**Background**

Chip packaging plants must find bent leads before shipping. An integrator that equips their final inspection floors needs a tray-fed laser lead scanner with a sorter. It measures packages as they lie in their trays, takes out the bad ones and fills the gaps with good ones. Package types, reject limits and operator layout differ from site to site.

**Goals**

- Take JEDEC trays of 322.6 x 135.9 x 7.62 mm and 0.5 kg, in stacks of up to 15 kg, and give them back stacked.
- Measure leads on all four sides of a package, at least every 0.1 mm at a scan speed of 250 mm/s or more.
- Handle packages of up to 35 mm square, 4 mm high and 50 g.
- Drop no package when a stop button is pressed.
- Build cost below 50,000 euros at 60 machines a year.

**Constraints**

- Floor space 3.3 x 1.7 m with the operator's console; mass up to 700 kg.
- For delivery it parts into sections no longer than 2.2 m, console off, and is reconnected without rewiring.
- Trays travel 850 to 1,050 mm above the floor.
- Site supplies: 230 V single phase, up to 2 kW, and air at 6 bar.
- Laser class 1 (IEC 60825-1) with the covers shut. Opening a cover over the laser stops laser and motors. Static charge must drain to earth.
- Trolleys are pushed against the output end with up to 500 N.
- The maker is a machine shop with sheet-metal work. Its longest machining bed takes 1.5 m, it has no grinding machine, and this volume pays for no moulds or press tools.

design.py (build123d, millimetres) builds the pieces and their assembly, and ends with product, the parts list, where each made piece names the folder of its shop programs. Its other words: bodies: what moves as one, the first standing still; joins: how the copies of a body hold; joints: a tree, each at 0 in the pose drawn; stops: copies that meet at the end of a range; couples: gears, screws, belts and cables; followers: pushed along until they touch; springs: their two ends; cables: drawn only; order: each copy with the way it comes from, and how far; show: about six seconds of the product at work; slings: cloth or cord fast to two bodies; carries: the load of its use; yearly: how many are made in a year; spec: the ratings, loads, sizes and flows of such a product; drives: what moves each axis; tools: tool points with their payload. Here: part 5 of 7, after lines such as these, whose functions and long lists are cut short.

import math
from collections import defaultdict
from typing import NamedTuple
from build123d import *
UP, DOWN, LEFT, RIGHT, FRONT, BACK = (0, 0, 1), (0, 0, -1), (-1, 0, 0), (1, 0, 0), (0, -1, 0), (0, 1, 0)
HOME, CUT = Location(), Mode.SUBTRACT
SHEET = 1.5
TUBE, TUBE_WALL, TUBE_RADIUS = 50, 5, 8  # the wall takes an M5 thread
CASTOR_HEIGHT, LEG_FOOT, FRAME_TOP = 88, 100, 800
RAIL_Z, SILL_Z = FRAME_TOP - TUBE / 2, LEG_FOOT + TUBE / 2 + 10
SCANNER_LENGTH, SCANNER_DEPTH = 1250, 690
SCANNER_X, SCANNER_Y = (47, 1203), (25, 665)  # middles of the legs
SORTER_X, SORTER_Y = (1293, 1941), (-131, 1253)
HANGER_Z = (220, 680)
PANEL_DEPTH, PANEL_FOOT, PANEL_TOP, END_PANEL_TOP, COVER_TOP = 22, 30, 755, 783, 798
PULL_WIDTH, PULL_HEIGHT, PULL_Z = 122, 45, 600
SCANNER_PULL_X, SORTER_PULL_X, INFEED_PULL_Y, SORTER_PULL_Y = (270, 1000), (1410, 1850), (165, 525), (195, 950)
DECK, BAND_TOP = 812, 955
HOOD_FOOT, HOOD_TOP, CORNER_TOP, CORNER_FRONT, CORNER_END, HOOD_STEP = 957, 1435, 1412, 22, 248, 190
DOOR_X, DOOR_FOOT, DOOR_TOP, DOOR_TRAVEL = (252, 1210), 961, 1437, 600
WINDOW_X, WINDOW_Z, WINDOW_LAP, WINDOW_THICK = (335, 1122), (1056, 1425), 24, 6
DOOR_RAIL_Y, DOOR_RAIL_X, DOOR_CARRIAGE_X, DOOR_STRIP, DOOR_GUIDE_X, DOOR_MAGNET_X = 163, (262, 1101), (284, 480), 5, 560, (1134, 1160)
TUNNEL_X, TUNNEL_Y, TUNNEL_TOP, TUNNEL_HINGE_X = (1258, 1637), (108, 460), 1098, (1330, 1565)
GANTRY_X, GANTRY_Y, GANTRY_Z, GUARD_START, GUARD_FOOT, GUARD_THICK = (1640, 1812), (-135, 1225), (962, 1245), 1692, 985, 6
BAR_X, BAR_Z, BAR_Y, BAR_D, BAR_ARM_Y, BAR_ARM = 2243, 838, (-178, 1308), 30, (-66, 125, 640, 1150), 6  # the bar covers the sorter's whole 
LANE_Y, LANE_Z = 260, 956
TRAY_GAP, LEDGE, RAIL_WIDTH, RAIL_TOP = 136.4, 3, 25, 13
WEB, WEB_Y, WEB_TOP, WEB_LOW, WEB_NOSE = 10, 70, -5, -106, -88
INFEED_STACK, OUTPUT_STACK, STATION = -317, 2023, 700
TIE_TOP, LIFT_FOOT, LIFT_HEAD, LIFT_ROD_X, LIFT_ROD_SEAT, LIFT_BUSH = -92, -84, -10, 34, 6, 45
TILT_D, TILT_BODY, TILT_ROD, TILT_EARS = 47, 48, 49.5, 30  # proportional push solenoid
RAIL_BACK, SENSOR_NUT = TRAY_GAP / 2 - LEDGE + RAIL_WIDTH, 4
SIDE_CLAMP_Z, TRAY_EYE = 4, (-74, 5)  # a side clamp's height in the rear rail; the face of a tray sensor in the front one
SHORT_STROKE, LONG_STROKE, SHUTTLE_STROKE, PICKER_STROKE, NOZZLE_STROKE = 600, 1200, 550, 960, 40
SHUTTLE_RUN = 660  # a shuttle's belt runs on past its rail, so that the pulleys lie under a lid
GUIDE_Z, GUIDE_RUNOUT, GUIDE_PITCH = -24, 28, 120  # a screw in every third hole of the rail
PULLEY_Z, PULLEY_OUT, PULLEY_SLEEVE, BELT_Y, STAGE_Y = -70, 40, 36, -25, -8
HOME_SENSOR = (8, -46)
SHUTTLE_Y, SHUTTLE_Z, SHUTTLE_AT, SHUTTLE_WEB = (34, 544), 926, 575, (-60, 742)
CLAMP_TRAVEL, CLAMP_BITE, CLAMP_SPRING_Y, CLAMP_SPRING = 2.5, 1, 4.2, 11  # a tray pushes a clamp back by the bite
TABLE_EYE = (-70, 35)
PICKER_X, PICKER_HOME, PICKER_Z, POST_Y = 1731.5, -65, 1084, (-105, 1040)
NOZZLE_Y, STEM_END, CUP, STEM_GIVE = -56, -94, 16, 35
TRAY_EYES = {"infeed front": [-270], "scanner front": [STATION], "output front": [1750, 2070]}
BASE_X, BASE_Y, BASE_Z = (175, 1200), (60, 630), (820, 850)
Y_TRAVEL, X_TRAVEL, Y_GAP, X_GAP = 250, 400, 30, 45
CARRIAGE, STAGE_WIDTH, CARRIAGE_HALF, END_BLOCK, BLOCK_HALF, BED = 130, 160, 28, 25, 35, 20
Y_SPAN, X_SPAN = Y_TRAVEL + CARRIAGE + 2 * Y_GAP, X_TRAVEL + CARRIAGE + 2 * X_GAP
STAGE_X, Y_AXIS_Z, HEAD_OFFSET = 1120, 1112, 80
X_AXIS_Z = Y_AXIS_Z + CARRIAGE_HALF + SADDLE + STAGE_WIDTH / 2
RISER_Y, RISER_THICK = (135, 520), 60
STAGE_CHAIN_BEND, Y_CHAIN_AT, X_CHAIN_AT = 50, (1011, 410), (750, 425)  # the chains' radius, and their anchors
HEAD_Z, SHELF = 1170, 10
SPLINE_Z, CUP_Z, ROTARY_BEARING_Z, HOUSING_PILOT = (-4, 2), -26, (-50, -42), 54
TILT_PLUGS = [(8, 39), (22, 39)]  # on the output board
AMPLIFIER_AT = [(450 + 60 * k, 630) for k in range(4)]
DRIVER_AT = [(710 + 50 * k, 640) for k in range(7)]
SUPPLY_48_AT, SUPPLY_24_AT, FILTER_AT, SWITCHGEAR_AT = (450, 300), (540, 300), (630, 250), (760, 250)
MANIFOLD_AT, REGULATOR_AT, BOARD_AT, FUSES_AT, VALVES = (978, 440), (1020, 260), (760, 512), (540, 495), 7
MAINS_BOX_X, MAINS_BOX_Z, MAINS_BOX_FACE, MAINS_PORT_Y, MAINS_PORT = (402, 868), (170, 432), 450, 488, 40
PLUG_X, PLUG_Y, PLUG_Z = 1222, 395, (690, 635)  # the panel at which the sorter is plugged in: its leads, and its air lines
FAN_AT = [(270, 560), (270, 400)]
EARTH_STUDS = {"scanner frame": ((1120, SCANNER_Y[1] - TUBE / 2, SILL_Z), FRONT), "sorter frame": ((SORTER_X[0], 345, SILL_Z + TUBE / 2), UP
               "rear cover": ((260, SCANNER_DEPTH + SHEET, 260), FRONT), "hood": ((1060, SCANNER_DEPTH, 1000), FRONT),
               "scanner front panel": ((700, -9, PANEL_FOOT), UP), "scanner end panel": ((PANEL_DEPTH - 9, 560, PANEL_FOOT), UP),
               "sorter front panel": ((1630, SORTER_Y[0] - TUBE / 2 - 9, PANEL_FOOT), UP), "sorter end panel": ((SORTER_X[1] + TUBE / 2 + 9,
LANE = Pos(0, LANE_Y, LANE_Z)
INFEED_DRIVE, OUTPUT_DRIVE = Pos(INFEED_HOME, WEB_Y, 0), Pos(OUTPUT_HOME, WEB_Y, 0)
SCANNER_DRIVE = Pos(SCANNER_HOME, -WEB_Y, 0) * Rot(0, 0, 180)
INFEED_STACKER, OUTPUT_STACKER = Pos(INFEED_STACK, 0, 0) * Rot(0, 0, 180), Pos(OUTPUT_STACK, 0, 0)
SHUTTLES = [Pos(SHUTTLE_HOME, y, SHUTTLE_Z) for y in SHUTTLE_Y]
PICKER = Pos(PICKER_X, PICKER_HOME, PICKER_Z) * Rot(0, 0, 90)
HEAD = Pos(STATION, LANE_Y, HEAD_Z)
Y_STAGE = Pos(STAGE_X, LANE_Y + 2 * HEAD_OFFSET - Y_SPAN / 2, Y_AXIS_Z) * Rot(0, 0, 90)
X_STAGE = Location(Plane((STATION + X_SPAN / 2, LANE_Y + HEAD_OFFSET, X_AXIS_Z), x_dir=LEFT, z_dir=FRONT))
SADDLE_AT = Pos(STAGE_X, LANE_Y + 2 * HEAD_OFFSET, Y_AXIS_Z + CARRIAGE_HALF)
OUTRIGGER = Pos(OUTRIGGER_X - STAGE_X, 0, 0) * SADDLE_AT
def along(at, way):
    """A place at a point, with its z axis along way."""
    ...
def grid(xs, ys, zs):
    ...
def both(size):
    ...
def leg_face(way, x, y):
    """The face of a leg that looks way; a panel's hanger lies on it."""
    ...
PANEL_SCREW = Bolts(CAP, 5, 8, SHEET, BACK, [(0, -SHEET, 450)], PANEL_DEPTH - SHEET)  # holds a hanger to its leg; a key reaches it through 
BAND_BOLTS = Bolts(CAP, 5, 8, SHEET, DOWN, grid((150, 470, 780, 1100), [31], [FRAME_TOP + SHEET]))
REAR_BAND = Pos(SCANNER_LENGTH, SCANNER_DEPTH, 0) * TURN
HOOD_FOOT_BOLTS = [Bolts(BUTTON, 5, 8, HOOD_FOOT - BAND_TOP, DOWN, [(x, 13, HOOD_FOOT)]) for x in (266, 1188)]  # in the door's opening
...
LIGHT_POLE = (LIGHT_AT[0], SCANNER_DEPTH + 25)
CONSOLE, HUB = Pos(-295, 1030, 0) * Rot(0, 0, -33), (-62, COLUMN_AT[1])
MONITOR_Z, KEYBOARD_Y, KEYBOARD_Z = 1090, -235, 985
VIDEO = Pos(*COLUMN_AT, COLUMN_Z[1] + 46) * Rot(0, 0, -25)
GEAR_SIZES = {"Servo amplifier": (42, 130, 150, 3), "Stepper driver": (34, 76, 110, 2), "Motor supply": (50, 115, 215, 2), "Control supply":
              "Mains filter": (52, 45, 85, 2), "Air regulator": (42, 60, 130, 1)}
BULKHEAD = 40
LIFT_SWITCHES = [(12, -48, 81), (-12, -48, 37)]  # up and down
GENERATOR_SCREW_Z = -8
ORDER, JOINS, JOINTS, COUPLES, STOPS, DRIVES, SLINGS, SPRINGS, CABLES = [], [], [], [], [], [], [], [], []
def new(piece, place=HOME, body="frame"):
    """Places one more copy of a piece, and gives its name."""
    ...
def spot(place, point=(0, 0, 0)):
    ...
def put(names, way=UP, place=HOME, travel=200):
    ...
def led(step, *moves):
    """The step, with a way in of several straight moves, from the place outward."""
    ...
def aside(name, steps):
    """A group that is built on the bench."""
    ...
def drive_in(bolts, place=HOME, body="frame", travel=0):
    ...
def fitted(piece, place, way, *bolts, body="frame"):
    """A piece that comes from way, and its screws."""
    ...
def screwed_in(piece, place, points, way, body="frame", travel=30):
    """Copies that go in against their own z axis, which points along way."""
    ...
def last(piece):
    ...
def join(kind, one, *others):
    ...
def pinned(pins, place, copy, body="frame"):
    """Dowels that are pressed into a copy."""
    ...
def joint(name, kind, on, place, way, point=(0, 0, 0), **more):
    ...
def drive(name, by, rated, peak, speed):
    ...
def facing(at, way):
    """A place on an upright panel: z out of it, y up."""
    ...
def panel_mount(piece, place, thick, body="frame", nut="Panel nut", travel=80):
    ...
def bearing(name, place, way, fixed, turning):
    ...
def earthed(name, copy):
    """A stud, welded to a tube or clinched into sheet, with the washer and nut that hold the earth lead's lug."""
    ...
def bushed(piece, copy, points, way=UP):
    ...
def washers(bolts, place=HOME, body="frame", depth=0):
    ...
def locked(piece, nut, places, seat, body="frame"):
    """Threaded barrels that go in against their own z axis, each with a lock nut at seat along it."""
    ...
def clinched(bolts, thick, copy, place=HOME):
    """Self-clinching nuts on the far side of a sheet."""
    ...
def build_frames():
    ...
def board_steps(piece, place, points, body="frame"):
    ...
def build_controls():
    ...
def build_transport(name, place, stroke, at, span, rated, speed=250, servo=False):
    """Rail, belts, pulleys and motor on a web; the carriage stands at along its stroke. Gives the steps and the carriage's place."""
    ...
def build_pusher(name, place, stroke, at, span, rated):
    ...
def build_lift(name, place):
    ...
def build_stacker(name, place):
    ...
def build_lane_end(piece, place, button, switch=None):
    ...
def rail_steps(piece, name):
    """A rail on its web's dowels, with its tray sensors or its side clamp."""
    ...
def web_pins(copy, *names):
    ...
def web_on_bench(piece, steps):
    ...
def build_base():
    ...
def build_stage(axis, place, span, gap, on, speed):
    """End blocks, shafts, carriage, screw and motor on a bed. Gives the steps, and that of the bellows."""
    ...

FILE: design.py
def build_scanner():
    front, rear = new("Scanner band"), new("Scanner rear band", REAR_BAND)
    bands = [aside("front band", [put(front), *[clinched(bolt, SHEET, front) for bolt in HOOD_FOOT_BOLTS], *fitted("Door guide", HOME, UP, DOOR_GUIDE_BOLTS)]),
             aside("rear band", [put(rear), clinched(HOOD_STRAP_BOLTS, SHEET, rear)])]
    for band, place in zip(bands, (HOME, REAR_BAND)):
        ORDER.extend([put(band, UP, travel=700), drive_in(BAND_BOLTS, place, travel=300)])
    y_bed = new("Y bed", Y_STAGE)
    steps, bellows = build_stage("Y", Y_STAGE, Y_SPAN, Y_GAP, "frame", 250)
    ORDER.extend([put(aside("y stage", [put(y_bed)] + steps)), *[drive_in(bolts, place) for bolts, place in zip(RISER_BOLTS, RISERS)], bellows])

    on = "scan y"
    saddle = new("Saddle plate", SADDLE_AT, on)
    steps = [put(saddle), pinned(BEAM_PINS, SADDLE_AT, saddle, on), put(new("Chain end", Y_CHAIN_HEAD, on), DOWN), drive_in(Y_CHAIN_HEAD_BOLTS, Y_CHAIN_HEAD, on),
             put(new("X bed", X_STAGE, on)), drive_in(BEAM_BOLTS, SADDLE_AT, on), *fitted("Outrigger plate", OUTRIGGER, DOWN, BEAM_END_BOLTS, body=on)]
    for place in GUSSETS:
        steps += fitted("Beam gusset", place, UP, GUSSET_FOOT_BOLTS, GUSSET_BOLTS, body=on)
    stage, bellows = build_stage("X", X_STAGE, X_SPAN, X_GAP, on, 300)
    shelf = aside("cable shelf", [put(new("Cable shelf", SADDLE_AT, on)), *fitted("Chain end", X_CHAIN_FOOT, UP, X_CHAIN_FOOT_BOLTS, body=on)])
    ORDER.extend([put(aside("x stage", steps + stage + [bellows])), drive_in(SADDLE_BOLTS, SADDLE_AT, on), drive_in(OUTRIGGER_BOLTS, OUTRIGGER, on), put(shelf, BACK), drive_in(CABLE_SHELF_BOLTS, SADDLE_AT, on)])
    yoke = aside("chain yoke", [put(new("Chain yoke", HOME, "scan x")), *fitted("Chain end", X_CHAIN_HEAD, UP, CHAIN_END_BOLTS, body="scan x")])
    ORDER.extend([put(yoke), drive_in(CHAIN_YOKE_BOLTS, X_STAGE * Pos(X_SPAN / 2, 0, 0), "scan x")])

    fixed, turn, rotor = "scan x", "sensor turn", "sensor turn rotor"
    gearing = [new("Circular spline", HEAD, fixed), new("Flexspline", HEAD, turn), new("Wave generator", HEAD, rotor)]
    rotary = aside("rotary unit", [
        put(new("Rotary housing", HEAD, fixed)), bearing("Rotary bearing", HEAD * Pos(0, 0, ROTARY_BEARING_Z[0]), DOWN, fixed, turn),
        *fitted("Bearing cap", HEAD, DOWN, BEARING_CAP_BOLTS, body=fixed), put(new("Rotary shaft", HEAD, turn), DOWN), put(new("Bearing spacer", HEAD, turn)),
        put(gearing[1]), drive_in(FLEXSPLINE_BOLTS, HEAD, turn), put(gearing[0]), *fitted("Sensor flange", HEAD, DOWN, FLANGE_BOLTS, body=turn),
        put(join("press", new("Datum pin", HEAD * Pos(*TURN_STOP), turn), "Sensor flange-1"), DOWN), pinned(SENSOR_PINS, HEAD, "Sensor flange-1", turn)])
    face = HEAD * Pos(0, 0, SHELF) * Rot(180, 0, 0)
    servo = [new("Turn servo case", face, fixed), new("Turn servo rotor", face, rotor)]
    motor = aside("turn motor", [put(servo), put(gearing[2], DOWN), screwed_in("Set screw M3x5", HEAD, [(9, 0, GENERATOR_SCREW_Z)], RIGHT, rotor)])
    sensor = aside("sensor", [
        put(new("Sensor housing", HEAD, turn)), screwed_in("Sensor gland", HEAD, [SENSOR_GLAND], LEFT, turn),
        *fitted("Laser projector", HEAD * PROJECTOR, FRONT, OPTICS_BOLTS, body=turn), *fitted("Line camera", HEAD * CAMERA, FRONT, OPTICS_BOLTS, body=turn),
        *board_steps("Sensor board", HEAD * SENSOR_BOARD_AT, SENSOR_BOARD_HOLES, turn), *fitted("Sensor cover", HEAD, FRONT, SENSOR_COVER_BOLTS, body=turn)])
    head = aside("scan head", [put(rotary), put(sensor, DOWN), drive_in(SENSOR_BOLTS, HEAD, turn), *fitted("Head bracket", HEAD, UP, SPLINE_BOLTS, body=fixed), put(motor), drive_in(TURN_SERVO_BOLTS, HEAD, fixed)])
    mirrored = HEAD_COVER_BOLTS._replace(way=RIGHT, seats=[(-x, y, z) for x, y, z in HEAD_COVER_BOLTS.seats])
    ORDER.extend([put(head, FRONT), drive_in(HEAD_BOLTS, HEAD, fixed), *fitted("Head cover", HEAD, FRONT, HEAD_COVER_BOLTS, mirrored, body=fixed)])
    joint(turn, "hinge", fixed, HEAD, UP, (0, 0, sum(ROTARY_BEARING_Z) / 2), range=[0, 90])
    joint(rotor, "hinge", fixed, HEAD, UP, (0, 0, SHELF))
    COUPLES.append({"follows": rotor, "drive": turn, "ratio": -50, "between": [gearing[2], gearing[1]], "unit": True})
    drive(turn, servo, 3.5, 8.3, 180)


def covered(steps, covers, points):
    """Deck covers with their brackets welded in; covers names the one that each bracket holds."""
    for cover, point in zip(covers, points):
        steps += [put(join("weld", new("Cover bracket", Pos(point)), cover), DOWN), clinched(BRACKET_BOLT, BRACKET, last("Cover bracket"), Pos(point))]
    return steps


def build_infeed():
    steps = [put(new("Infeed plate")), bushed("Deck grommet", "Infeed plate-1", [(*INFEED_PORT, DECK)]), *web_pins("Infeed plate-1", "infeed front", "infeed rear"),
             web_on_bench("Infeed rear web", build_pusher("infeed pusher", LANE * INFEED_DRIVE, SHORT_STROKE, 0, (0, SHORT_STROKE), 0.6)),
             drive_in(FOOT_BOLTS["infeed rear"], LANE)]
    lift = build_lift("infeed lift", LANE * Pos(INFEED_STACK, 0, 0))
    lift[0]["from"] = list(FRONT)
    steps += [lift[0], *fitted("Infeed front web", LANE, UP, FOOT_BOLTS["infeed front"]), *lift[1:]]
    steps += rail_steps("Infeed front rail", "infeed front") + rail_steps("Infeed rear rail", "infeed rear") + build_stacker("infeed", LANE * INFEED_STACKER)
    front, rear, end = new("Infeed front cover"), new("Infeed rear cover"), new("Infeed end plate")
    cover = covered([put([front, rear]), put(join("weld", end, front, rear), LEFT)], [front if y < LANE_Y else rear for _, y, _ in INFEED_BRACKETS], INFEED_BRACKETS)
    jacks = panel_mount("Strap jack", facing(STRAP_JACK, LEFT), SHEET) + panel_mount("Mat jack", facing(MAT_JACK, LEFT), SHEET, travel=30)
    steps += [put(aside("infeed cover", cover + jacks), LEFT), *map(drive_in, bracket_bolts(INFEED_BRACKETS))]
    steps += build_lane_end("Lane end cover", LANE * END_COVERS[0], "Load button")
    ORDER.extend([put(aside("infeed", steps), UP, travel=400), drive_in(INFEED_PLATE_BOLTS, travel=300)])


def build_tray_clamp(piece, on, place, table):
    name = f"{on} {piece.lower()}"
    jaw, spring, ends = new(piece, place, name), new("Clamp spring", place * along((0, CLAMP_SPRING_Y, 2.5), BACK), on), (CLAMP_SPRING_Y, CLAMP_SPRING_Y + CLAMP_SPRING)
    steps = [put(join("press", new("Spring dowel", place * Pos(CLAMP_PIN), on), table)), put(spring), put(jaw), screwed_in("Clamp screw", place, CLAMP_SCREWS.seats, UP, on)]
    joint(name, "slide", on, place, BACK, (*CLAMP_SCREWS.seats[0][:2], 3.5), range=[0, CLAMP_TRAVEL])
    STOPS.extend({"joint": name, "at": at, "between": [jaw, last("Clamp screw")]} for at in (0, CLAMP_TRAVEL))
    SPRINGS.append({"copy": spring, "from": [name, spot(place, (0, ends[0], 2.5))], "to": [on, spot(place, (0, ends[1], 2.5))]})
    return steps


def build_shuttle(name, place):
    steps, carriage = build_transport(name, place, SHUTTLE_RUN, SHUTTLE_AT, (-SHUTTLE_STROKE, 0), 0.2)  # its driver is set to a third of the current, as hands can reach the table
    eye = place * EYE_AT * along((0, TABLE_EYE[1], EYE_SHELF + 16), DOWN)
    steps += [*fitted("Sensor bracket", place * EYE_AT, BACK, EYE_BOLTS), *locked("Tray sensor", "Sensor nut", [eye], 18), put(new("Sensor nut", eye * Pos(0, 0, 16 - SENSOR_NUT)), travel=30)]
    steps += fitted("Table angle", carriage, UP, ANGLE_BOLTS, body=name) + fitted("Shuttle table", carriage, UP, TABLE_BOLTS, body=name) + fitted("Table stop", carriage * TABLE_STOP, UP, TABLE_STOP_BOLTS, body=name)
    table = last("Shuttle table")
    steps += [step for piece, clamp in TABLE_CLAMPS.items() for step in build_tray_clamp(piece, name, carriage * clamp, table)]
    steps += [put([join("press", new("Nest pin", carriage * Pos(p), name), table) for p in TABLE_PINS]), *fitted("Shuttle guard", place, RIGHT, SHUTTLE_GUARD_BOLTS),
              *fitted("Shuttle end plate", place, RIGHT, END_PLATE_BOLTS)]
    return [pinned(foot_pins(SHUTTLE_FOOT_BOLTS), place, "Sorter deck-1"), put(aside(name, [put(new("Shuttle web", place))] + steps)), drive_in(SHUTTLE_FOOT_BOLTS, place)]


def build_sorter():
    steps = [put(new("Sorter deck")), bushed("Deck grommet", "Sorter deck-1", [(x, y, DECK) for x, y in DECK_PORTS]), *web_pins("Sorter deck-1", "output front", "output rear"),
             web_on_bench("Output rear web", build_pusher("output pusher", LANE * OUTPUT_DRIVE, SHORT_STROKE, 0, (0, SHORT_STROKE), 0.6)),
             drive_in(FOOT_BOLTS["output rear"], LANE)]
    lift = build_lift("output lift", LANE * OUTPUT_STACKER)
    lift[0]["from"] = list(FRONT)
    steps += [lift[0], *fitted("Output front web", LANE, UP, FOOT_BOLTS["output front"]), *lift[1:]]
    steps += rail_steps("Output front rail", "output front") + rail_steps("Output rear rail", "output rear") + build_stacker("output", LANE * OUTPUT_STACKER)
    steps += build_lane_end("Output end cover", LANE * END_COVERS[1], "Unload button", "Lane switch")
    arms = [new("Guard bar arm", Pos(0, y, 0)) for y in BAR_ARM_Y]
    bar = new("Guard bar", along((BAR_X, BAR_Y[0], BAR_Z), BACK))
    plugs = [put(join("press", new("Bar end plug", along((BAR_X, y, BAR_Z), way)), bar), way) for y, way in zip(BAR_Y, (FRONT, BACK))]
    steps += [put(aside("guard bar", [put(arms), put(join("weld", bar, *arms), FRONT), *plugs]), RIGHT), *[drive_in(BAR_ARM_BOLTS, Pos(0, y, 0)) for y in BAR_ARM_Y]]
    for name, place in zip(("front shuttle", "rear shuttle"), SHUTTLES):
        steps += build_shuttle(name, place)
    steps += fitted("Cable trough", HOME, UP, TROUGH_BOLTS) + fitted("Vacuum controller", Pos(VACUUM_BOX), UP, VACUUM_BOX_BOLTS)
    steps += [pinned(POST_PIN, place, "Sorter deck-1") for place in POSTS] + [step for place in STAYS for step in fitted("Guard stay", place, UP, STAY_FOOT_BOLTS)]
    for point in DECK_BRACKETS:
        bracket = new("Cover bracket", Pos(point))
        nuts = [clinched(bolt, BRACKET, bracket, Pos(point)) for bolt in (BRACKET_BOLT, BRACKET_TOP_BOLT)]
        steps += [put(aside(f"deck bracket at {point[0]}", [put(bracket), *nuts])), drive_in(BRACKET_BOLT, Pos(point))]
    ORDER.extend([led(put(aside("sorter deck", steps)), (0, 0, 10), (900, 0, 0)), drive_in(DECK_BOLTS, travel=300)])


def build_hood():
    roof, left, right = new("Hood roof"), new("Hood left wall"), new("Hood right wall")
    steps = [put(roof), put(join("weld", left, roof), LEFT), put(join("weld", right, roof), RIGHT), put(join("weld", new("Hood lintel"), roof, right), FRONT),
             put(join("weld", new("Hood corner"), left, roof), FRONT), put(join("weld", new("Hood jamb"), right), FRONT), put(join("weld", new("Hood strap"), roof), BACK),
             put(join("weld", new("Corner foot"), "Hood corner-1", left), DOWN), put(join("weld", new("Jamb foot"), "Hood jamb-1", right), DOWN)]
    for x, face, way, stop_plate, stop, controls in ((-SHEET, -SHEET, LEFT, "Left stop plate", LEFT_STOP, zip(("Green lamp", "Start button", "Reset button", "Key switch"), LEFT_CONTROLS)),
                                                    (SCANNER_LENGTH, SCANNER_LENGTH + SHEET, RIGHT, "Right stop plate", RIGHT_STOP, [("Green lamp", RIGHT_LAMP)])):
        plate, inward = new("Slot plate", Pos(x, 0, 0)), tuple(-Vector(way))
        studs = [join("press", new("Stud M4x10", along((face, y, z), inward)), plate) for y, z in SLOT_STUDS]
        steps += [put(aside(stop_plate.lower().replace("stop", "slot"), [put(plate), put(studs, way)]), way),
                  screwed_in("Nut M4", HOME, [(face + inward[0] * 2 * SHEET, y, z) for y, z in SLOT_STUDS], inward, travel=600), put(new(stop_plate), way)]
        steps += panel_mount("Stop button", facing((face, *stop[1:]), way), 2 * SHEET, nut="Stop contacts", travel=600)
        steps += [step for piece, point in controls for step in panel_mount(piece, facing((face, *point[1:]), way), 2 * SHEET, travel=600)]
    lenses = [new(colour + " light", Pos(*LIGHT_POLE, 1770 + 55 * k)) for k, colour in enumerate(("Green", "Amber", "Red"))]
    steps += [put([new("Stack light pole"), *lenses], BACK), drive_in(LIGHT_BOLTS), *fitted("Door switch", HOME, UP, DOOR_SWITCH_BOLTS), *earthed("hood", roof)]
    ORDER.extend([put(aside("hood", steps), travel=700), drive_in(HOOD_STRAP_BOLTS), *[drive_in(bolt, travel=500) for bolt in HOOD_FOOT_BOLTS]])

    door = new("Hood door", HOME, "door")
    studs = [join("press", new("Stud M4x14", along(p, BACK), "door"), door) for p in WINDOW_STUDS]
    tab = new("Finger tab", Pos(1178, 0, 1016) * Rot(0, 90, 0), "door")
    carriages = [new("Door carriage", DOOR_GUIDE * Pos(x, 0, 0)) for x in DOOR_CARRIAGE_X]
    stop = aside("door buffers", [put(new("Door stop", HOME, "door")), screwed_in("Rail buffer", HOME, DOOR_BUFFER_STUDS.seats, LEFT, "door")])
    ORDER.append(put(aside("door", [
        put(door), put(join("weld", new("Door strip", HOME, "door"), door), DOWN), put(join("weld", new("Door channel", HOME, "door"), door), BACK),
        put(join("weld", tab, door), FRONT), put(studs, FRONT), put(new("Door window", HOME, "door"), BACK),
        put([new("Window strip", Pos(x - WINDOW_STUDS[0][0], 0, 0), "door") for x, _, _ in WINDOW_STUDS[::3]], BACK),
        screwed_in("Nut M4", Pos(0, 2 * SHEET + WINDOW_THICK, 0), WINDOW_STUDS, BACK, "door"), put([new("Door rail", DOOR_GUIDE, "door"), *carriages], DOWN),
        drive_in(DOOR_RAIL_BOLTS, HOME, "door"), put(stop, DOWN), drive_in(DOOR_STOP_BOLTS, HOME, "door"), *fitted("Door magnet", HOME, DOWN, DOOR_MAGNET_BOLTS, body="door")])))
    ORDER.extend(drive_in(DOOR_CARRIAGE_BOLTS, Pos(x, DOOR_RAIL_Y, LINTEL_TOP)) for x in DOOR_CARRIAGE_X)
    # The switch's magnet holds the door shut with 45 N, three times the door's pull at a tilt of 10 degrees.
    joint("door", "slide", "frame", DOOR_GUIDE, LEFT, (DOOR_CARRIAGE_X[1], -10, GUIDE_Z), range=[0, DOOR_TRAVEL])
    STOPS.extend([{"joint": "door", "at": 0, "between": [door, "Hood jamb-1"]}, {"joint": "door", "at": DOOR_TRAVEL, "between": [last("Rail buffer"), carriages[1]]}])


DOOR_GUIDE = Location(Plane((0, DOOR_RAIL_Y + GUIDE_Z, DOOR_STRIP_Z), x_dir=RIGHT, z_dir=FRONT))


def build_rear_deck_cover():
    rear = new("Rear deck cover")
    steps = covered([put(rear)], [rear] * len(REAR_BRACKETS), REAR_BRACKETS)
    for place in TUNNEL_HINGES:
        steps += [put([new("Fixed leaf", place), new("Moving leaf", place, "tunnel")]), drive_in(HINGE_BOLTS, place)]
    cover = new("Tunnel cover", HOME, "tunnel")
    tunnel = aside("tunnel", [put(cover), put(join("weld", new("Finger tab", Pos(1450, TUNNEL_Y[0], 1012), "tunnel"), cover), FRONT), *panel_mount("Tunnel lamp", facing(TUNNEL_LAMP, FRONT), SHEET, "tunnel"),
                              put(join("weld", new("Magnet bracket", TUNNEL_SWITCH, "tunnel"), cover), DOWN), *fitted("Tunnel magnet", TUNNEL_SWITCH, DOWN, TUNNEL_MAGNET_BOLTS, body="tunnel")])
    steps += [put(tunnel, FRONT), *[drive_in(LEAF_BOLTS, place, "tunnel") for place in TUNNEL_HINGES]]
    ORDER.extend([put(aside("rear deck cover", steps)), *map(drive_in, bracket_bolts(REAR_BRACKETS))])
    # The two hinges hold 6 N m, and the cover's weight gives 5.4 at most.
    joint("tunnel", "hinge", "frame", TUNNEL_HINGES[0], LEFT, range=[0, 90])
    STOPS.extend([{"joint": "tunnel", "at": 0, "between": [cover, "Sorter band-1"]}, {"joint": "tunnel", "at": 90, "between": ["Moving leaf-1", "Fixed leaf-1"]}])


def build_sorter_band():
    band = new("Sorter band")
    steps = covered([put(band)], [band] * len(FRONT_BRACKETS), FRONT_BRACKETS) + fitted("Tunnel switch", TUNNEL_SWITCH, UP, TUNNEL_SWITCH_BOLTS)
    ORDER.extend([put(aside("sorter band", steps), FRONT, travel=400), *map(drive_in, bracket_bolts(FRONT_BRACKETS)), *[drive_in(BRACKET_TOP_BOLT, Pos(point)) for point in DECK_BRACKETS]])


def build_gantry():
    name, lift = "picker traverse", "picker lift"
    steps, carriage = build_transport(name, PICKER, LONG_STROKE, PICKER_AT, (-PICKER_AT, PICKER_STROKE - PICKER_AT), 0.4, 800, servo=True)
    cylinder = [new("Lift cylinder", carriage, name), new("Lift cylinder rods", carriage, lift)]
    nozzle, switches = carriage * Pos(0, NOZZLE_Y, 0), [new("Lift switch", carriage * Pos(point), name) for point in LIFT_SWITCHES]
    sleeve, stem = new("Nozzle sleeve", nozzle, lift), new("Nozzle stem", nozzle, "nozzle")
    head = aside("picker head", [
        put(new("Head plate", carriage, name)), put(cylinder + switches, FRONT, carriage), drive_in(LIFT_CYLINDER_BOLTS, carriage, name),
        put(new("Flow control", carriage * Pos(LIFT_PORT), name), travel=30), *fitted("Vacuum ejector", carriage, BACK, EJECTOR_BOLTS, body=name),
        *fitted("Chain arm", carriage, BACK, CHAIN_ARM_BOLTS, body=name), *fitted("Nozzle holder", carriage, DOWN, HOLDER_BOLTS, body=lift), put([sleeve, stem], DOWN),
        put(new("Suction cup", nozzle * Pos(0, 0, STEM_END), "nozzle"), DOWN), put(new("Air fitting", nozzle * Pos(0, 0, 16), "nozzle"))])
    steps = [put(new("Gantry web", PICKER)), *[step for place in POSTS for step in fitted("Gantry post", place, LEFT, POST_HEAD_BOLTS)],
             *fitted("Chain shelf", PICKER, BACK, CHAIN_SHELF_BOLTS), *steps, *fitted("Belt guard", PICKER, FRONT, BELT_GUARD_BOLTS),
             put(head, FRONT, carriage), drive_in(HEAD_PLATE_BOLTS, carriage, name),
             put(new("Chain end", PICKER * CHAIN_FOOT)), drive_in(CHAIN_FOOT_BOLTS, PICKER), *fitted("Chain end", carriage * CHAIN_HEAD, FRONT, CHAIN_END_BOLTS, body=name)]
    ORDER.extend([put(aside("gantry", steps), travel=300), *[drive_in(POST_FOOT_BOLTS, place) for place in POSTS]])
    joint(lift, "slide", name, carriage, DOWN, (12, -41, 40), range=[0, NOZZLE_STROKE])
    drive(lift, cylinder, 5, 5, 200)  # 11 N at 2 bar, less its spring; the flow control sets the speed
    # The cylinder always goes to its end, and the sprung stem gives way: 29 over the lane and 11 over a shuttle, with under 2.5 N on the package.
    joint("nozzle", "slide", lift, nozzle, UP, (0, 0, -20), range=[0, STEM_GIVE])
    STOPS.extend({"joint": "nozzle", "at": at, "between": [stem, sleeve]} for at in (0, STEM_GIVE))
    cover, guard = new("Gantry cover"), new("Gantry guard")
    ORDER.append(put(aside("gantry housing", [put(cover), put(join("weld", new("Gantry cap"), cover), FRONT), put(guard, DOWN), drive_in(GUARD_BOLTS),
                                          put(washers(GUARD_BOLTS, depth=SHEET + GUARD_THICK), DOWN, travel=20), screwed_in("Nut M4", HOME, GUARD_BOLTS.points(SHEET + GUARD_THICK + 1), DOWN),
                                          put(join("glue", new("Guard end pane"), guard), BACK)])))
    ORDER.extend([drive_in(POST_COVER_BOLTS, place) for place in POSTS] + [drive_in(STAY_BOLT, place) for place in STAYS])


def hang_panel(piece, strip, way, legs, pulls):
    """Pins in two legs, and a panel with its hangers and pulls, which goes on raised, drops and is screwed to the legs."""
    panel, faces = new(piece), [leg_face(way, x, y) for x, y in legs]
    strips = [join("weld", new(strip, face), panel) for face in faces]
    pins = [[new("Hanger pin", face * along((0, 0, z), FRONT)) for z in HANGER_Z] for face in faces]
    for hung, pair_of_pins in zip(strips, pins):
        join("rests", hung, *pair_of_pins)
    group = aside(piece.lower(), [put(panel), put(strips, tuple(-Vector(way))), put([join("snap", new("Recessed pull", facing(p, way)), panel) for p in pulls], way),
                                  *earthed(piece.lower(), panel)])
    ORDER.extend([put(pins[0] + pins[1], way), {"put": [group], "path": [[0, 0, KEYHOLE_DROP], [300 * v for v in way]]}, *[drive_in(PANEL_SCREW, face) for face in faces]])


def build_panels():
    front, end = SORTER_Y[0] - TUBE / 2 - PANEL_DEPTH, SORTER_X[1] + TUBE / 2 + PANEL_DEPTH
    hang_panel("Scanner front panel", "Front hanger", FRONT, [(x, SCANNER_Y[0]) for x in SCANNER_X], grid(SCANNER_PULL_X, [-PANEL_DEPTH], [PULL_Z]))
    hang_panel("Scanner end panel", "End hanger", LEFT, [(SCANNER_X[0], y) for y in SCANNER_Y], grid([0], INFEED_PULL_Y, [PULL_Z]))
    hang_panel("Sorter end panel", "End hanger", RIGHT, [(SORTER_X[1], y) for y in SORTER_Y], grid([end], SORTER_PULL_Y, [PULL_Z]))
    hang_panel("Sorter front panel", "Front hanger", FRONT, [(x, SORTER_Y[0]) for x in SORTER_X], grid(SORTER_PULL_X, [front], [PULL_Z]))
    steps = [put(new("Scanner rear cover")), *earthed("rear cover", "Scanner rear cover-1")] + [step for x, z in FAN_AT for step in fitted("Cabinet fan", Pos(x, SCANNER_DEPTH, z), FRONT, FAN_BOLTS)]
    steps += panel_mount("Mains gland", facing(MAINS_GLAND, BACK), SHEET) + panel_mount("Air inlet", facing(AIR_INLET, BACK), SHEET) + panel_mount("Mains switch", facing(MAINS_SWITCH, BACK), SHEET, nut="Mains contacts")
    ORDER.extend([put(aside("rear cover", steps), BACK), drive_in(REAR_COVER_BOLTS), *fitted("Sorter rear cover", HOME, BACK, SORTER_REAR_BOLTS)])

def build_console():
    plate = aside("console plate", [put(new("Console plate")), *[step for piece, point in CONSOLE_CONTROLS for step in panel_mount(piece, facing(point, LEFT), SHEET)]])
    ORDER.extend([put(plate, LEFT), drive_in(CONSOLE_PLATE_BOLTS), *fitted("Outlet strip", OUTLETS, BACK, OUTLET_BOLTS)])
    ORDER.extend([screwed_in("Panel socket", HOME, SOCKETS, BACK), *fitted("Monitor arm", HOME, LEFT, ARM_BOLTS), *fitted("Swivel shelf", HOME, UP, SWIVEL_BOLTS)])
    monitor = CONSOLE * Pos(0, 0, MONITOR_Z)
    ORDER.extend([put(join("rests", new("Keyboard", CONSOLE * Pos(0, KEYBOARD_Y, KEYBOARD_Z)), "Monitor arm-1"), travel=30),
                  put([join("rests", new("Computer monitor", monitor), "Monitor arm-1"), new("Computer screen", monitor * Pos(0, -150, 118))]),
                  put([join("rests", new("Video monitor", VIDEO), "Swivel shelf-1"), new("Video screen", VIDEO * Pos(0, -170, 70))]),
                  put(join("rests", new("Printer", Pos(525, 250, HOOD_TOP)), "Hood roof-1")), put(join("rests", new("Status sign", Pos(1122, 350, HOOD_TOP)), "Hood roof-1"))])


build_frames()
build_controls()
build_infeed()
build_base()
build_scanner()
build_sorter()
build_hood()
build_sorter_band()
build_rear_deck_cover()
build_gantry()
build_panels()
build_console()



def X(value):
    return Vector(value, math.nan, math.nan)


def Y(value):
    return Vector(math.nan, value, math.nan)


def Z(value):
    return Vector(math.nan, math.nan, value)


def run(start, *moves, body="frame"):
    """Corners of a run on one body: a start, and moves to a value of x, y or z."""
    corners = [Vector(start)]
    for move in moves:
        corner = Vector(*[old if math.isnan(to) else to for old, to in zip(corners[-1], move)])
        corners += [corner] * ((corner - corners[-1]).length > 1)
    return body, corners


def cable(d, finish, *runs):
    """Straights and bends of three and a half diameters; from one run to the next it hangs free."""
    through = []
    for body, corners in runs:
        for k, (a, b) in enumerate(zip(corners, corners[1:])):
            way, bends = (b - a).normalized(), (k > 0, k < len(corners) - 2)
            radius = min(3.5 * d, (b - a).length / (sum(bends) or 1) - 0.5)
            through += [[body, [round(v, 1) for v in point], [round(v, 3) for v in way]] for point in (a + way * radius * bends[0], b - way * radius * bends[1])]
    CABLES.append({"d": d, "finish": finish, "through": through})


POWER, SIGNAL, SERVO, AIR, CORD, EARTH = "black rubber", "grey plastic", "#d86a10 plastic", "#2c58c8 plastic", "#ece8dc plastic", "#58a028 plastic"


def terminal(piece, at, k):
    _, deep, high, count = GEAR_SIZES[piece]
    return (at[0], DRIVE_PANEL_FACE - deep - 10, at[1] + high * ((k + 0.5) / count - 0.5))


def amplifier(n, k):
    return terminal("Servo amplifier", AMPLIFIER_AT[n], k)


def driver(n, k):
    return terminal("Stepper driver", DRIVER_AT[n], k)


def switchgear(x, deep, z):
    return (SWITCHGEAR_AT[0] + x, DRIVE_PANEL_FACE - deep, SWITCHGEAR_AT[1] + z)


def backplane(n):
    return (350, 125 + 14 * (n % 27), 400 - 30 * (n // 27))


def board_plug(x, y):
    return spot(OUTPUT_BOARD_AT, (x, y, 9))


def valve(n, z=20):
    return (MANIFOLD_AT[0] + 22 * n - 77, DRIVE_PANEL_FACE - 58, MANIFOLD_AT[1] + z)


def fuse(n):
    return (FUSES_AT[0] + 13 * n - 71.5, DRIVE_PANEL_FACE - 60, FUSES_AT[1] + 18)


def link(d, finish, one, other, y):
    """A lead from one unit on the drive panel to another, out to y and back."""
    x, face, z = other
    cable(d, finish, run(one, Y(y), Vector(x, y, z), Y(face)))


PORT_WAYS = {LEFT: iter(grid([MAINS_BOX_X[0] - 22], (-9, 0, 9), (-5, 5))), RIGHT: iter(grid([MAINS_BOX_X[1] + 25], (-9, -3, 3, 9), (-9, -3, 3, 9)))}
PLUG_WAYS = {False: iter(grid([0], range(-45, 46, 10), (-11, 0, 11))), True: iter(grid([0], range(-42, 43, 14), both(8)))}


def out_of_box(side):
    """The moves that take a lead through a grommet of the mains box."""
    x, y, z = next(PORT_WAYS[side])
    return [Y(MAINS_PORT_Y + y), Z(MAINS_BOX_MIDDLE[2] + z), X(x)]


def to_sorter(d, finish, start, before, after, *runs):
    """A line to the plug panel, and on from its plug."""
    _, y, z = spot(BULKHEADS[finish == AIR], next(PLUG_WAYS[finish == AIR]))
    cable(d, finish, run(start, *before, X(PLUG_X - 130), Vector(PLUG_X - 130, y, z), X(PLUG_X - BULKHEAD)))
    cable(d, finish, run((PLUG_X + BULKHEAD, y, z), *after), *runs)


def wire_supplies():
    (gland_x, rear, gland_z), (switch_x, _, switch_z) = MAINS_GLAND, MAINS_SWITCH
    mains_in, mains_out = (terminal("Mains filter", FILTER_AT, k) for k in (0, 1))
    breaker, contactor, relay = switchgear(-55, 72, 30), switchgear(-12, 88, 25), switchgear(23, 112, 30)
    cable(9, POWER, run((gland_x, rear + 500, 5), Y(rear + 70), Z(gland_z), Y(600), Z(switch_z), X(switch_x - 40), Vector(switch_x, 620, switch_z), Y(rear - 49.5)))
    cable(7, POWER, run(mains_in, *out_of_box(LEFT), Z(switch_z - 12), Y(585), X(switch_x), Y(rear - 49.5)))
    link(7, POWER, mains_out, breaker, 535)
    link(6, POWER, switchgear(-55, 72, -30), switchgear(-12, 88, -25), 520)
    link(6, POWER, contactor, terminal("Motor supply", SUPPLY_48_AT, 0), 470)
    link(6, POWER, switchgear(-45, 72, -30), terminal("Control supply", SUPPLY_24_AT, 0), 488)
    cable(6, POWER, run(switchgear(-65, 72, -30), *out_of_box(LEFT)[:2], X(350)))
    x, _, z = COLUMN_PORTS[1]
    cable(7, POWER, run(switchgear(-65, 72, 30), *out_of_box(LEFT), Z(z), X(x), Y(COLUMN_AT[1] + 20), Z(OUTLETS.position.Z - 60), X(COLUMN_AT[0]), Z(OUTLETS.position.Z), Y(COLUMN_BACK - 8)))
    link(4, POWER, terminal("Control supply", SUPPLY_24_AT, 1), relay, 490)
    link(3, POWER, switchgear(23, 112, -30), switchgear(0, 88, -25), 505)
    x, y, z = board_plug(-70, 0)
    cable(5, POWER, run(terminal("Control supply", SUPPLY_24_AT, 1), *out_of_box(RIGHT), Z(z), X(x), Y(y)))
    x, y, z = fuse(0)
    cable(10, POWER, run(terminal("Motor supply", SUPPLY_48_AT, 1), *out_of_box(LEFT), Z(z - 36), X(x), Y(y)))
    for n, (x, y, z) in enumerate([amplifier(k, 0) for k in range(len(AMPLIFIER_AT))] + [driver(k, 0) for k in range(len(DRIVER_AT))], 1):
        cable(7 if n <= len(AMPLIFIER_AT) else 5, POWER, run(fuse(n), Y(min(y - 40, 545 - 6 * n)), X(x), Z(z), Y(y)))
    for n, end in enumerate([amplifier(k, 1) for k in range(len(AMPLIFIER_AT))] + [Vector(driver(k, 0)) + (0, 0, 12) for k in range(len(DRIVER_AT))] + [board_plug(0, 0)]):
        x, y, z = end
        cable(4, SIGNAL, run(backplane(27 + n), X(375), Z(470 + 5 * n), Y(430 - 5 * n), X(x), Z(z), Y(y)))
    for n, (x, z) in enumerate(FAN_AT):
        cable(3, POWER, run(board_plug(40 + 14 * n, -42), Y(560), Z(455 + 4 * n), X(x + 100), Z(z - 35), Y(SCANNER_DEPTH - 12), X(x + 60)))
    link(5, SIGNAL, board_plug(72, 0), valve(0, -30), 555)
    cable(4, SIGNAL, run(switchgear(23, 112, -15), *out_of_box(LEFT), Z(backplane(24)[2]), Y(backplane(24)[1]), X(backplane(24)[0])))  # the relay's contact in the sensor's 12 V


def wire_earth():
    """A lead from the earth terminals to each stud, to the base plate, the drive panel and the two earth sockets; those of the panels lie in a loop, so that these lift off."""
    stud = {name: Vector(at) + Vector(way) * (12 if "frame" in name else 10) for name, (at, way) in EARTH_STUDS.items()}
    rear_x, rear_y = BASE_PORTS[0]
    lug, jack = Vector(BASE_EARTH_BOLT.seats[0]) + (0, 0, 5), Vector(STRAP_JACK) + (26, 0, 0)
    earth = lambda n: switchgear(42 + 8 * (n % 4), 48, 14 * (n // 4) - 14)
    ways = [(stud["scanner frame"], [Z(190), X(1120), Y(600), Z(SILL_Z)]),
            (stud["rear cover"], [Z(172), X(385), Y(620), X(260), Z(260)]), (stud["hood"], [X(rear_x - 80), Z(765), X(rear_x - 4), Y(rear_y + 17), Z(890), X(960), Y(630), Z(1000), X(1060)]),
            (lug, [X(rear_x - 75), Z(760), X(rear_x - 10), Y(rear_y + 15), Z(885), Y(lug.Y), X(lug.X)]),
            (stud["scanner front panel"], [Z(180), Y(120), X(560), Z(420), X(700), Y(80), Z(75), Y(stud["scanner front panel"].Y)]),
            (stud["scanner end panel"], [Z(176), X(392), Y(610), Z(75), X(150), Y(300), X(100), Y(560), X(stud["scanner end panel"].X)]),
            (jack, [Z(520), X(400), Y(442), X(100), Z(DECK + 12), X(-20), Y(jack.Y), X(jack.X + 40), Z(jack.Z)])]
    for n, (end, moves) in enumerate(ways):
        body, corners = run(earth(n), *out_of_box(RIGHT), Y(440 - 4 * n), *moves)
        cable(3, EARTH, (body, corners + [end]))
    beyond = [(stud["sorter frame"], [X(1350), Z(195), Y(345), X(SORTER_X[0])]), (stud["sorter front panel"], [X(1500), Z(420), Y(-20), X(1630), Z(75), Y(stud["sorter front panel"].Y)]),
              (stud["sorter end panel"], [X(1700), Z(420), X(1860), Y(345), Z(75), X(stud["sorter end panel"].X)])]
    for n, (end, moves) in enumerate(beyond, len(ways)):
        to_sorter(3, EARTH, earth(n), [*out_of_box(RIGHT), Y(440 - 4 * n)], [*moves, end])
    link(3, EARTH, earth(10), (830, DRIVE_PANEL_FACE, 195), 560)
    cable(3, EARTH, run(jack, X(jack.X + 12), Y(MAT_JACK[1]), X(jack.X)))


def chain_runs(foot, head, reach, fixed, moving, lane):
    """The lower run, the bend and the upper run of a line in a stage's cable chain, which bends this far from its anchor."""
    at = lambda place, x, y, z=CHAIN_THICK / 2: Vector(spot(place, (x, sum(CHAIN_Y) / 2 + y, z)))
    return [run(at(foot, -13, lane), at(foot, -reach, lane), body=fixed), run(*[at(foot, -reach - STAGE_CHAIN_BEND, lane, STAGE_CHAIN_HIGH / 2 + z) for z in (-1, 1)], body=fixed),
            run(at(head, -reach, -lane), at(head, -13, -lane), body=moving)]


def wire_drives():
    infeed, output = LANE * INFEED_DRIVE, LANE * OUTPUT_DRIVE
    under = lambda place, stroke, y=WEB + 45: spot(place, (motor_x(stroke), y, PULLEY_Z - 28.2))
    beside = lambda place: spot(place, (motor_x(SHUTTLE_RUN) - 28.2, WEB + 41, PULLEY_Z))
    lift_z, level = LANE_Z + TIE_TOP - 34, lambda n: Z(742 - 7 * n)
    ways = [[X(110), Y(430), Z(LANE_Z + PULLEY_Z), X(spot(infeed, (motor_x(SHORT_STROKE), 0, 0))[0]), Y(LANE_Y + WEB_Y + WEB + 56)],
            [X(INFEED_PORT[0]), Y(INFEED_PORT[1] + 6), Z(lift_z), X(INFEED_STACK + 21)],
            [X(under(LANE * SCANNER_DRIVE, LONG_STROKE)[0]), Y(LANE_Y - WEB_Y - WEB - 45), Z(LANE_Z + PULLEY_Z - 28.2)]]
    beyond = [[X(DECK_PORTS[0][0]), Y(DECK_PORTS[0][1]), Z(under(output, SHORT_STROKE)[2])], [X(DECK_PORTS[2][0]), Y(DECK_PORTS[2][1] + 6), Z(lift_z), X(OUTPUT_STACK - 21)],
              *[[X(x), Y(y), Z(beside(place)[2] - 14), X(beside(place)[0])] for place, (x, y) in zip(SHUTTLES, DECK_PORTS[4:])]]
    for n, moves in enumerate(ways):
        cable(6, POWER, run(driver(n, 1), Y(480 - 8 * n), level(n), *moves))
    for n, moves in enumerate(beyond, len(ways)):
        to_sorter(6, POWER, driver(n, 1), [Y(480 - 8 * n), level(n)], moves)
    (rear_x, rear_y), (front_x, front_y), (middle_x, middle_y), _ = BASE_PORTS
    cable(8, SERVO, run(amplifier(0, 2), Y(front_y), X(front_x + 12), Z(910), Y(50), X(STAGE_X), Z(Y_AXIS_Z - 29.5)))
    to_sorter(8, SERVO, amplifier(3, 2), [Y(380)], [X(1560), Y(DECK_PORTS[6][1]), X(DECK_PORTS[6][0]), Z(PICKER_Z + PULLEY_Z - 28.2)])
    for k, y in enumerate(stage_sensors(Y_SPAN, Y_GAP)):
        x, y, z = spot(Y_STAGE, (y, 0, -CARRIAGE_HALF - 45))
        over_lane = [Y(460), X(1070), Z(1005)] * (y < RISER_Y[1])
        cable(3, SIGNAL, run(backplane(6 + k), X(392), Z(732), X(rear_x + 5 * k - 5), Y(rear_y - 12), Z(970), *over_lane, Y(y), X(x), Z(z)))
    for plug, end in (((16, 5.3), PROJECTOR * Pos(-9, 0, 13.3)), ((16, 2.7), PROJECTOR * Pos(-9, 0, 10.7)), ((16, -10), CAMERA * Pos(0, -13, 12))):
        start = spot(HEAD * SENSOR_BOARD_AT, (*plug, 8))
        end = spot(HEAD * end)
        cable(2, POWER, run(start, Y(LANE_Y - 22), Vector(end[0] - 12 * (end[1] == LANE_Y), LANE_Y - 22, end[2]), Y(end[1]), *[X(end[0])] * (end[1] == LANE_Y), body="sensor turn"))
    x, y, _ = spot(END_PIN_AT)
    cable(3, POWER, run(board_plug(-14, 38), Y(middle_y - 12), X(middle_x), Z(BASE_Z[1] + 21), Y(y), X(x - 13)))
    for side, place, plug in zip(both(1), TILTS, TILT_PLUGS):
        x, y, z = spot(place, (-side * TILT_D / 2, 0, 30))
        cable(3, POWER, run(board_plug(*plug), Y(y + 6 * side), Z(600), X(middle_x + 10 * side), Z(760), Vector(middle_x + 10 * side, y, FRAME_TOP), Z(z), X(x)))


def wire_scanner():
    """What rides on the scanner: up through the base plate, through the Y chain, and for the head on through the X chain."""
    (chain_x, chain_y), (anchor_x, lane_y), port_y, top = Y_CHAIN_AT, X_CHAIN_AT, BASE_PORTS[3][1], X_AXIS_Z + 113
    y_chain = lambda lane: chain_runs(Y_CHAIN_FOOT, Y_CHAIN_HEAD, 135, "frame", "scan y", lane)
    x_chain = lambda lane: chain_runs(X_CHAIN_FOOT, X_CHAIN_HEAD, 220, "scan y", "scan x", lane)
    for lane in both(9):  # the chains themselves; their links are left off
        cable(CHAIN_THICK - 1, POWER, *y_chain(lane))
        cable(CHAIN_THICK - 1, POWER, *x_chain(lane))

    def to_beam(start, moves, lane, *onward):
        low, bend, (_, (turn, _)) = y_chain(lane)
        return [run(start, *moves, X(chain_x + lane), Y(port_y), Z(low[1][0].Z), low[1][1]), bend, run(turn, Y(chain_y - 50), *onward, body="scan y")]

    def to_head(start, moves, lane, *onward):
        low, bend, (_, (turn, _)) = x_chain(lane)
        return [*to_beam(start, moves, lane, X(955 + lane / 2), Y(lane_y + lane), Z(low[1][0].Z), low[1][1]), bend, run(turn, X(anchor_x + 50 + lane), Z(top), *onward, body="scan x")]

    cable(8, SERVO, *to_beam(amplifier(1, 2), [Y(400), Z(740)], 14, X(975), Y(lane_y + 45), Z(top), X(STAGE_X + 20), Y(LANE_Y + HEAD_OFFSET), Z(X_AXIS_Z + 29.5)))
    cable(8, SERVO, *to_head(amplifier(2, 2), [Y(390), Z(740)], -12, Y(LANE_Y), X(STATION), Z(HEAD_Z + SHELF + 75)))
    cable(6, POWER, *to_head(backplane(1), [X(392), Z(708)], -4, Y(LANE_Y - 70), X(STATION - 80), Z(HEAD_Z + 30)), run(Vector(spot(HEAD, SENSOR_GLAND)) - (35, 0, 0), X(STATION - 56), body="sensor turn"))
    cable(4, SIGNAL, *to_head(backplane(0), [X(392), Z(700)], 2, Y(LANE_Y + HEAD_OFFSET + 24), X(STATION), Z(X_AXIS_Z + STAGE_WIDTH / 2 + 12)))
    cable(4, SIGNAL, *to_beam(backplane(2), [X(392), Z(716)], 7, X(965), Y(lane_y + 75), Z(Y_AXIS_Z + 55), X(STAGE_X + 102), Y(LANE_Y + 2 * HEAD_OFFSET), Z(Y_AXIS_Z - 30), X(STAGE_X + 92)))
    tails = [spot(X_STAGE, (x, 0, -CARRIAGE_HALF - 45)) for x in stage_sensors(X_SPAN, X_GAP)]
    splice = (tails[0][0], lane_y + 10, X_AXIS_Z - 25)  # the three sensors of scan x share a cable
    cable(5, SIGNAL, *to_beam(backplane(3), [X(392), Z(724)], 0, X(splice[0] - 20), Y(splice[1]), Z(splice[2]), X(splice[0])))
    for x, y, z in tails:
        cable(3, SIGNAL, run(splice, X(x), Z(z), Y(y), body="scan y"))


def wire_sensors():
    tail = lambda place: spot(place, (HOME_SENSOR[0], WEB + 19, HOME_SENSOR[1]))
    eye = lambda x: spot(LANE, (x, TRAY_EYE[0] - 44, TRAY_EYE[1]))
    gap, low, slots = SCANNER_LENGTH - 8, DECK + 23, iter([*range(9, 18), 25, 26, 4, 5, *range(39, 50)])
    x, y, z = tail(LANE * INFEED_DRIVE)
    ways = [[X(118), Y(415), Z(low), X(x + 20), Z(z), Y(y + 20), X(x), Y(y)]]
    x, y, z = tail(LANE * SCANNER_DRIVE)
    ways.append([X(gap - 6), Y(y - 25), Z(z), X(x), Y(y)])
    x, y, z = eye(TRAY_EYES["infeed front"][0])
    ways.append([X(112), Y(y - 8), Z(low + 12), X(x), Z(z), Y(y)])
    x, y, z = eye(STATION)
    ways.append([X(BASE_PORTS[1][0] - 16), Y(BASE_PORTS[1][1]), Z(872), X(x), Z(z), Y(y)])
    x, y, z = tail(LANE * OUTPUT_DRIVE)
    beyond = [[X(1300), Y(470), X(gap - 4), Z(z), Y(y + 25), X(x), Y(y)]]
    for place, (port_x, port_y) in zip(SHUTTLES, DECK_PORTS[4:]):
        x, y, z = tail(place)
        beyond.append([X(port_x - 8), Y(port_y + 6), Z(low), X(x), Z(z), Y(y)])
        x, y, z = spot(place * EYE_AT, (0, TABLE_EYE[1], EYE_SHELF - 28))
        beyond.append([X(port_x), Y(port_y - 9), Z(low - 8), Y(y), X(x), Z(z)])
    for x, y, z in map(eye, TRAY_EYES["output front"]):
        beyond.append([X(DECK_PORTS[3][0]), Y(DECK_PORTS[3][1] - 8), Z(low + 35), X(x), Y(y - 10), Z(z), Y(y)])
    x, y, z = tail(PICKER)
    beyond.append([X(DECK_PORTS[7][0] + 8), Y(DECK_PORTS[7][1]), Z(z - 25), Y(y), Z(z), X(x)])
    for group, button, port in zip((ways, beyond), END_COVERS, (INFEED_PORT, DECK_PORTS[2])):
        x, y, z = spot(LANE * button, (LANE_BUTTON[0], 0, RAIL_TOP - 26))
        group.append([X(port[0]), Y(y - 8), Z(low), X(port[0] + math.copysign(40, x)), Y(y - 40), X(x - math.copysign(70, x)), Z(z - 50), Y(y), X(x), Z(z)])
    cable(3, SIGNAL, run((x - 40, y, z - 50), Y(y + LANE_SWITCH[1]), Z(LANE_Z + LANE_SWITCH[2]), X(x - 2)))  # the lane's switch shares the button's cable
    beyond.append([X(1560), Y(DECK_PORTS[6][1] + 9), X(DECK_PORTS[6][0] + 6), Z(low), X(TROUGH_X - 40), Z(TROUGH_TOP + 15), X(VACUUM_BOX[0]), Z(DECK + 20), Y(VACUUM_BOX[1] - 64)])
    for n, moves in enumerate(ways):
        cable(3, SIGNAL, run(backplane(next(slots)), X(384), Z(640 + 5 * n), *moves))
    for n, moves in enumerate(beyond):
        to_sorter(3, SIGNAL, backplane(next(slots)), [X(384), Z(665 + 4 * n)], moves)

    relay, inner = switchgear(23, 112, 0), 2 * SHEET + 46.5
    cable(5, SIGNAL, run(relay, *out_of_box(LEFT), Y(84), Z(600), X(100), Z(LEFT_STOP[2]), Y(LEFT_STOP[1]), X(inner)))
    cable(5, SIGNAL, run(Vector(relay) + (0, 0, 12), *out_of_box(RIGHT), Y(BASE_PORTS[1][1]), X(BASE_PORTS[1][0] - 10), Z(880), Y(RIGHT_STOP[1]), X(1180), Z(RIGHT_STOP[2]), X(SCANNER_LENGTH - inner)))
    cable(3, SIGNAL, run((SCANNER_LENGTH - inner, RIGHT_STOP[1] + 10, RIGHT_STOP[2] + 10), X(1183), Z(LINTEL_TOP + 6), Y(DOOR_RAIL_Y - 14)))
    x, y, z = spot(TUNNEL_SWITCH, (0, 8, 6))
    to_sorter(3, SIGNAL, Vector(relay) + (0, 0, 20), [*out_of_box(RIGHT), Y(400)], [X(1300), Y(LANE_Y - 95), X(gap), Z(low), X(x), Z(z), Y(y)])
    cable(4, SIGNAL, run(backplane(23), X(384), Z(698), X(BASE_PORTS[1][0] - 10), Y(BASE_PORTS[1][1] + 8), Z(888), Y(RIGHT_STOP[1] + 12), X(1172), Z(1300), Y(RIGHT_LAMP[1]), Z(RIGHT_LAMP[2]), X(SCANNER_LENGTH - 24.5)))
    for n, (_, y, z) in enumerate(LEFT_CONTROLS):
        cable(3, SIGNAL, run(backplane(18 + n), X(384), Z(580 - 5 * n), X(110 + 5 * n), Y(92), Z(z), Y(y), X(24.5)))
    cable(5, SIGNAL, run(board_plug(-45, 38), Y(BASE_PORTS[0][1] - 20), Z(560), Y(510), X(BASE_PORTS[0][0] - 15), Z(740), Y(BASE_PORTS[0][1] - 6), Z(880), X(LIGHT_AT[0]), Y(650), Z(LIGHT_AT[2]), Y(LIGHT_AT[1])))
    to_sorter(3, SIGNAL, backplane(22), [X(384), Z(715)], [X(1306), Y(478), X(gap), Z(900), Y(LANE_Y + 95), Z(930), X(TUNNEL_LAMP[0]), Z(LANE_Z + 20)],
              run((TUNNEL_LAMP[0], TUNNEL_Y[1] - 15, LANE_Z + 70), Z(TUNNEL_LAMP[2]), Y(TUNNEL_Y[0] + 26), body="tunnel"))


def coiled(start, end, sag, turns):
    """The wrist strap's cord: a coil that hangs between two points."""
    start, span, steps, through = Vector(start), Vector(end) - Vector(start), 4 * turns, []
    side = span.cross(Vector(UP)).normalized()
    for k in range(steps + 1):
        share, angle = k / steps, k * math.pi / 2
        way = span + Vector(0, 0, 4 * sag * (2 * share - 1))
        across = side.cross(way).normalized()
        point = start + span * share + Vector(0, 0, 4 * sag * share * (share - 1)) + (side * math.cos(angle) + across * math.sin(angle)) * 9
        tangent = (across * math.cos(angle) - side * math.sin(angle)) * 9 * math.pi / 2 + way / steps
        through.append(["frame", [round(v, 1) for v in point], [round(v, 3) for v in tangent.normalized()]])
    return through


def wire_console():
    x, y, z = COLUMN_PORTS[0]
    splice = (COLUMN_AT[0], COLUMN_AT[1] - 15, 1100)
    cable(10, POWER, run((200, 500, SHELF_TOP + 266), Z(z), X(x), Y(splice[1]), Z(splice[2] - 150), Vector(*splice[:2], splice[2] - 80), Z(splice[2])))
    for x, y, z in SOCKETS:
        cable(4, POWER, run(splice, Z(z - 60), Vector(x, splice[1], z - 25), Z(z), Y(y - 10)))
    for _, (x, y, z) in CONSOLE_CONTROLS:
        cable(3, SIGNAL, run(splice, Z(z - 30), Vector(splice[0], y, z - 15), Z(z), X(x + 26)))
    through = lambda place, *corners: run(*[Vector(spot(place, corner)) for corner in corners])
    video = lambda x: [through(VIDEO, (x, 215, -60), (x, 215, 40), (x, 150, 40))]
    monitor = lambda z: [through(CONSOLE, (220, 300, MONITOR_Z + z), (60, 300, MONITOR_Z + z), (60, 240, MONITOR_Z + z))]
    printer = lambda x, y: [run((x - 370, COLUMN_BACK + 40, 1330), Z(HOOD_TOP + 4), Y(y), X(x), Y(500), Vector(x, 475, HOOD_TOP + 20), Y(454))]
    keyboard = [run((-30, COLUMN_BACK + 70, 1260), Z(1120)), through(CONSOLE, (240, -70, KEYBOARD_Z + 25), (120, -70, KEYBOARD_Z + 25), (120, KEYBOARD_Y + 100, KEYBOARD_Z + 25))]
    for (x, y, z), way in zip(SOCKETS, (video(-110), keyboard, printer(520, 620), monitor(110))):
        cable(5, POWER, run((x, y + 6, z), Y(y + 25)), *way)
    for z, way in zip((-36, 0, 36), (monitor(80), printer(550, 650), video(-70))):
        x, y, z = spot(OUTLETS, (0, 30, z))
        cable(7, POWER, run((x, y, z), Y(y + 30)), *way)
    x, y, z = STRAP_JACK
    hook = (-25, -10, 800)
    cable(4, CORD, run((x - 8, y, z), X(x - 25), Z(z - 20)), run((x - 25, y - 40, z - 250), Z(2), Y(y - 160)))
    cable(4, CORD, run((x - 8, y - 8, z), X(x - 22)), run((-60, 40, 760), Z(hook[2]), X(hook[0]), Y(hook[1]), Z(100)))
    CABLES[-1]["through"][2:2] = coiled((x - 30, y - 20, z - 30), (-170, 150, 665), 85, 32)
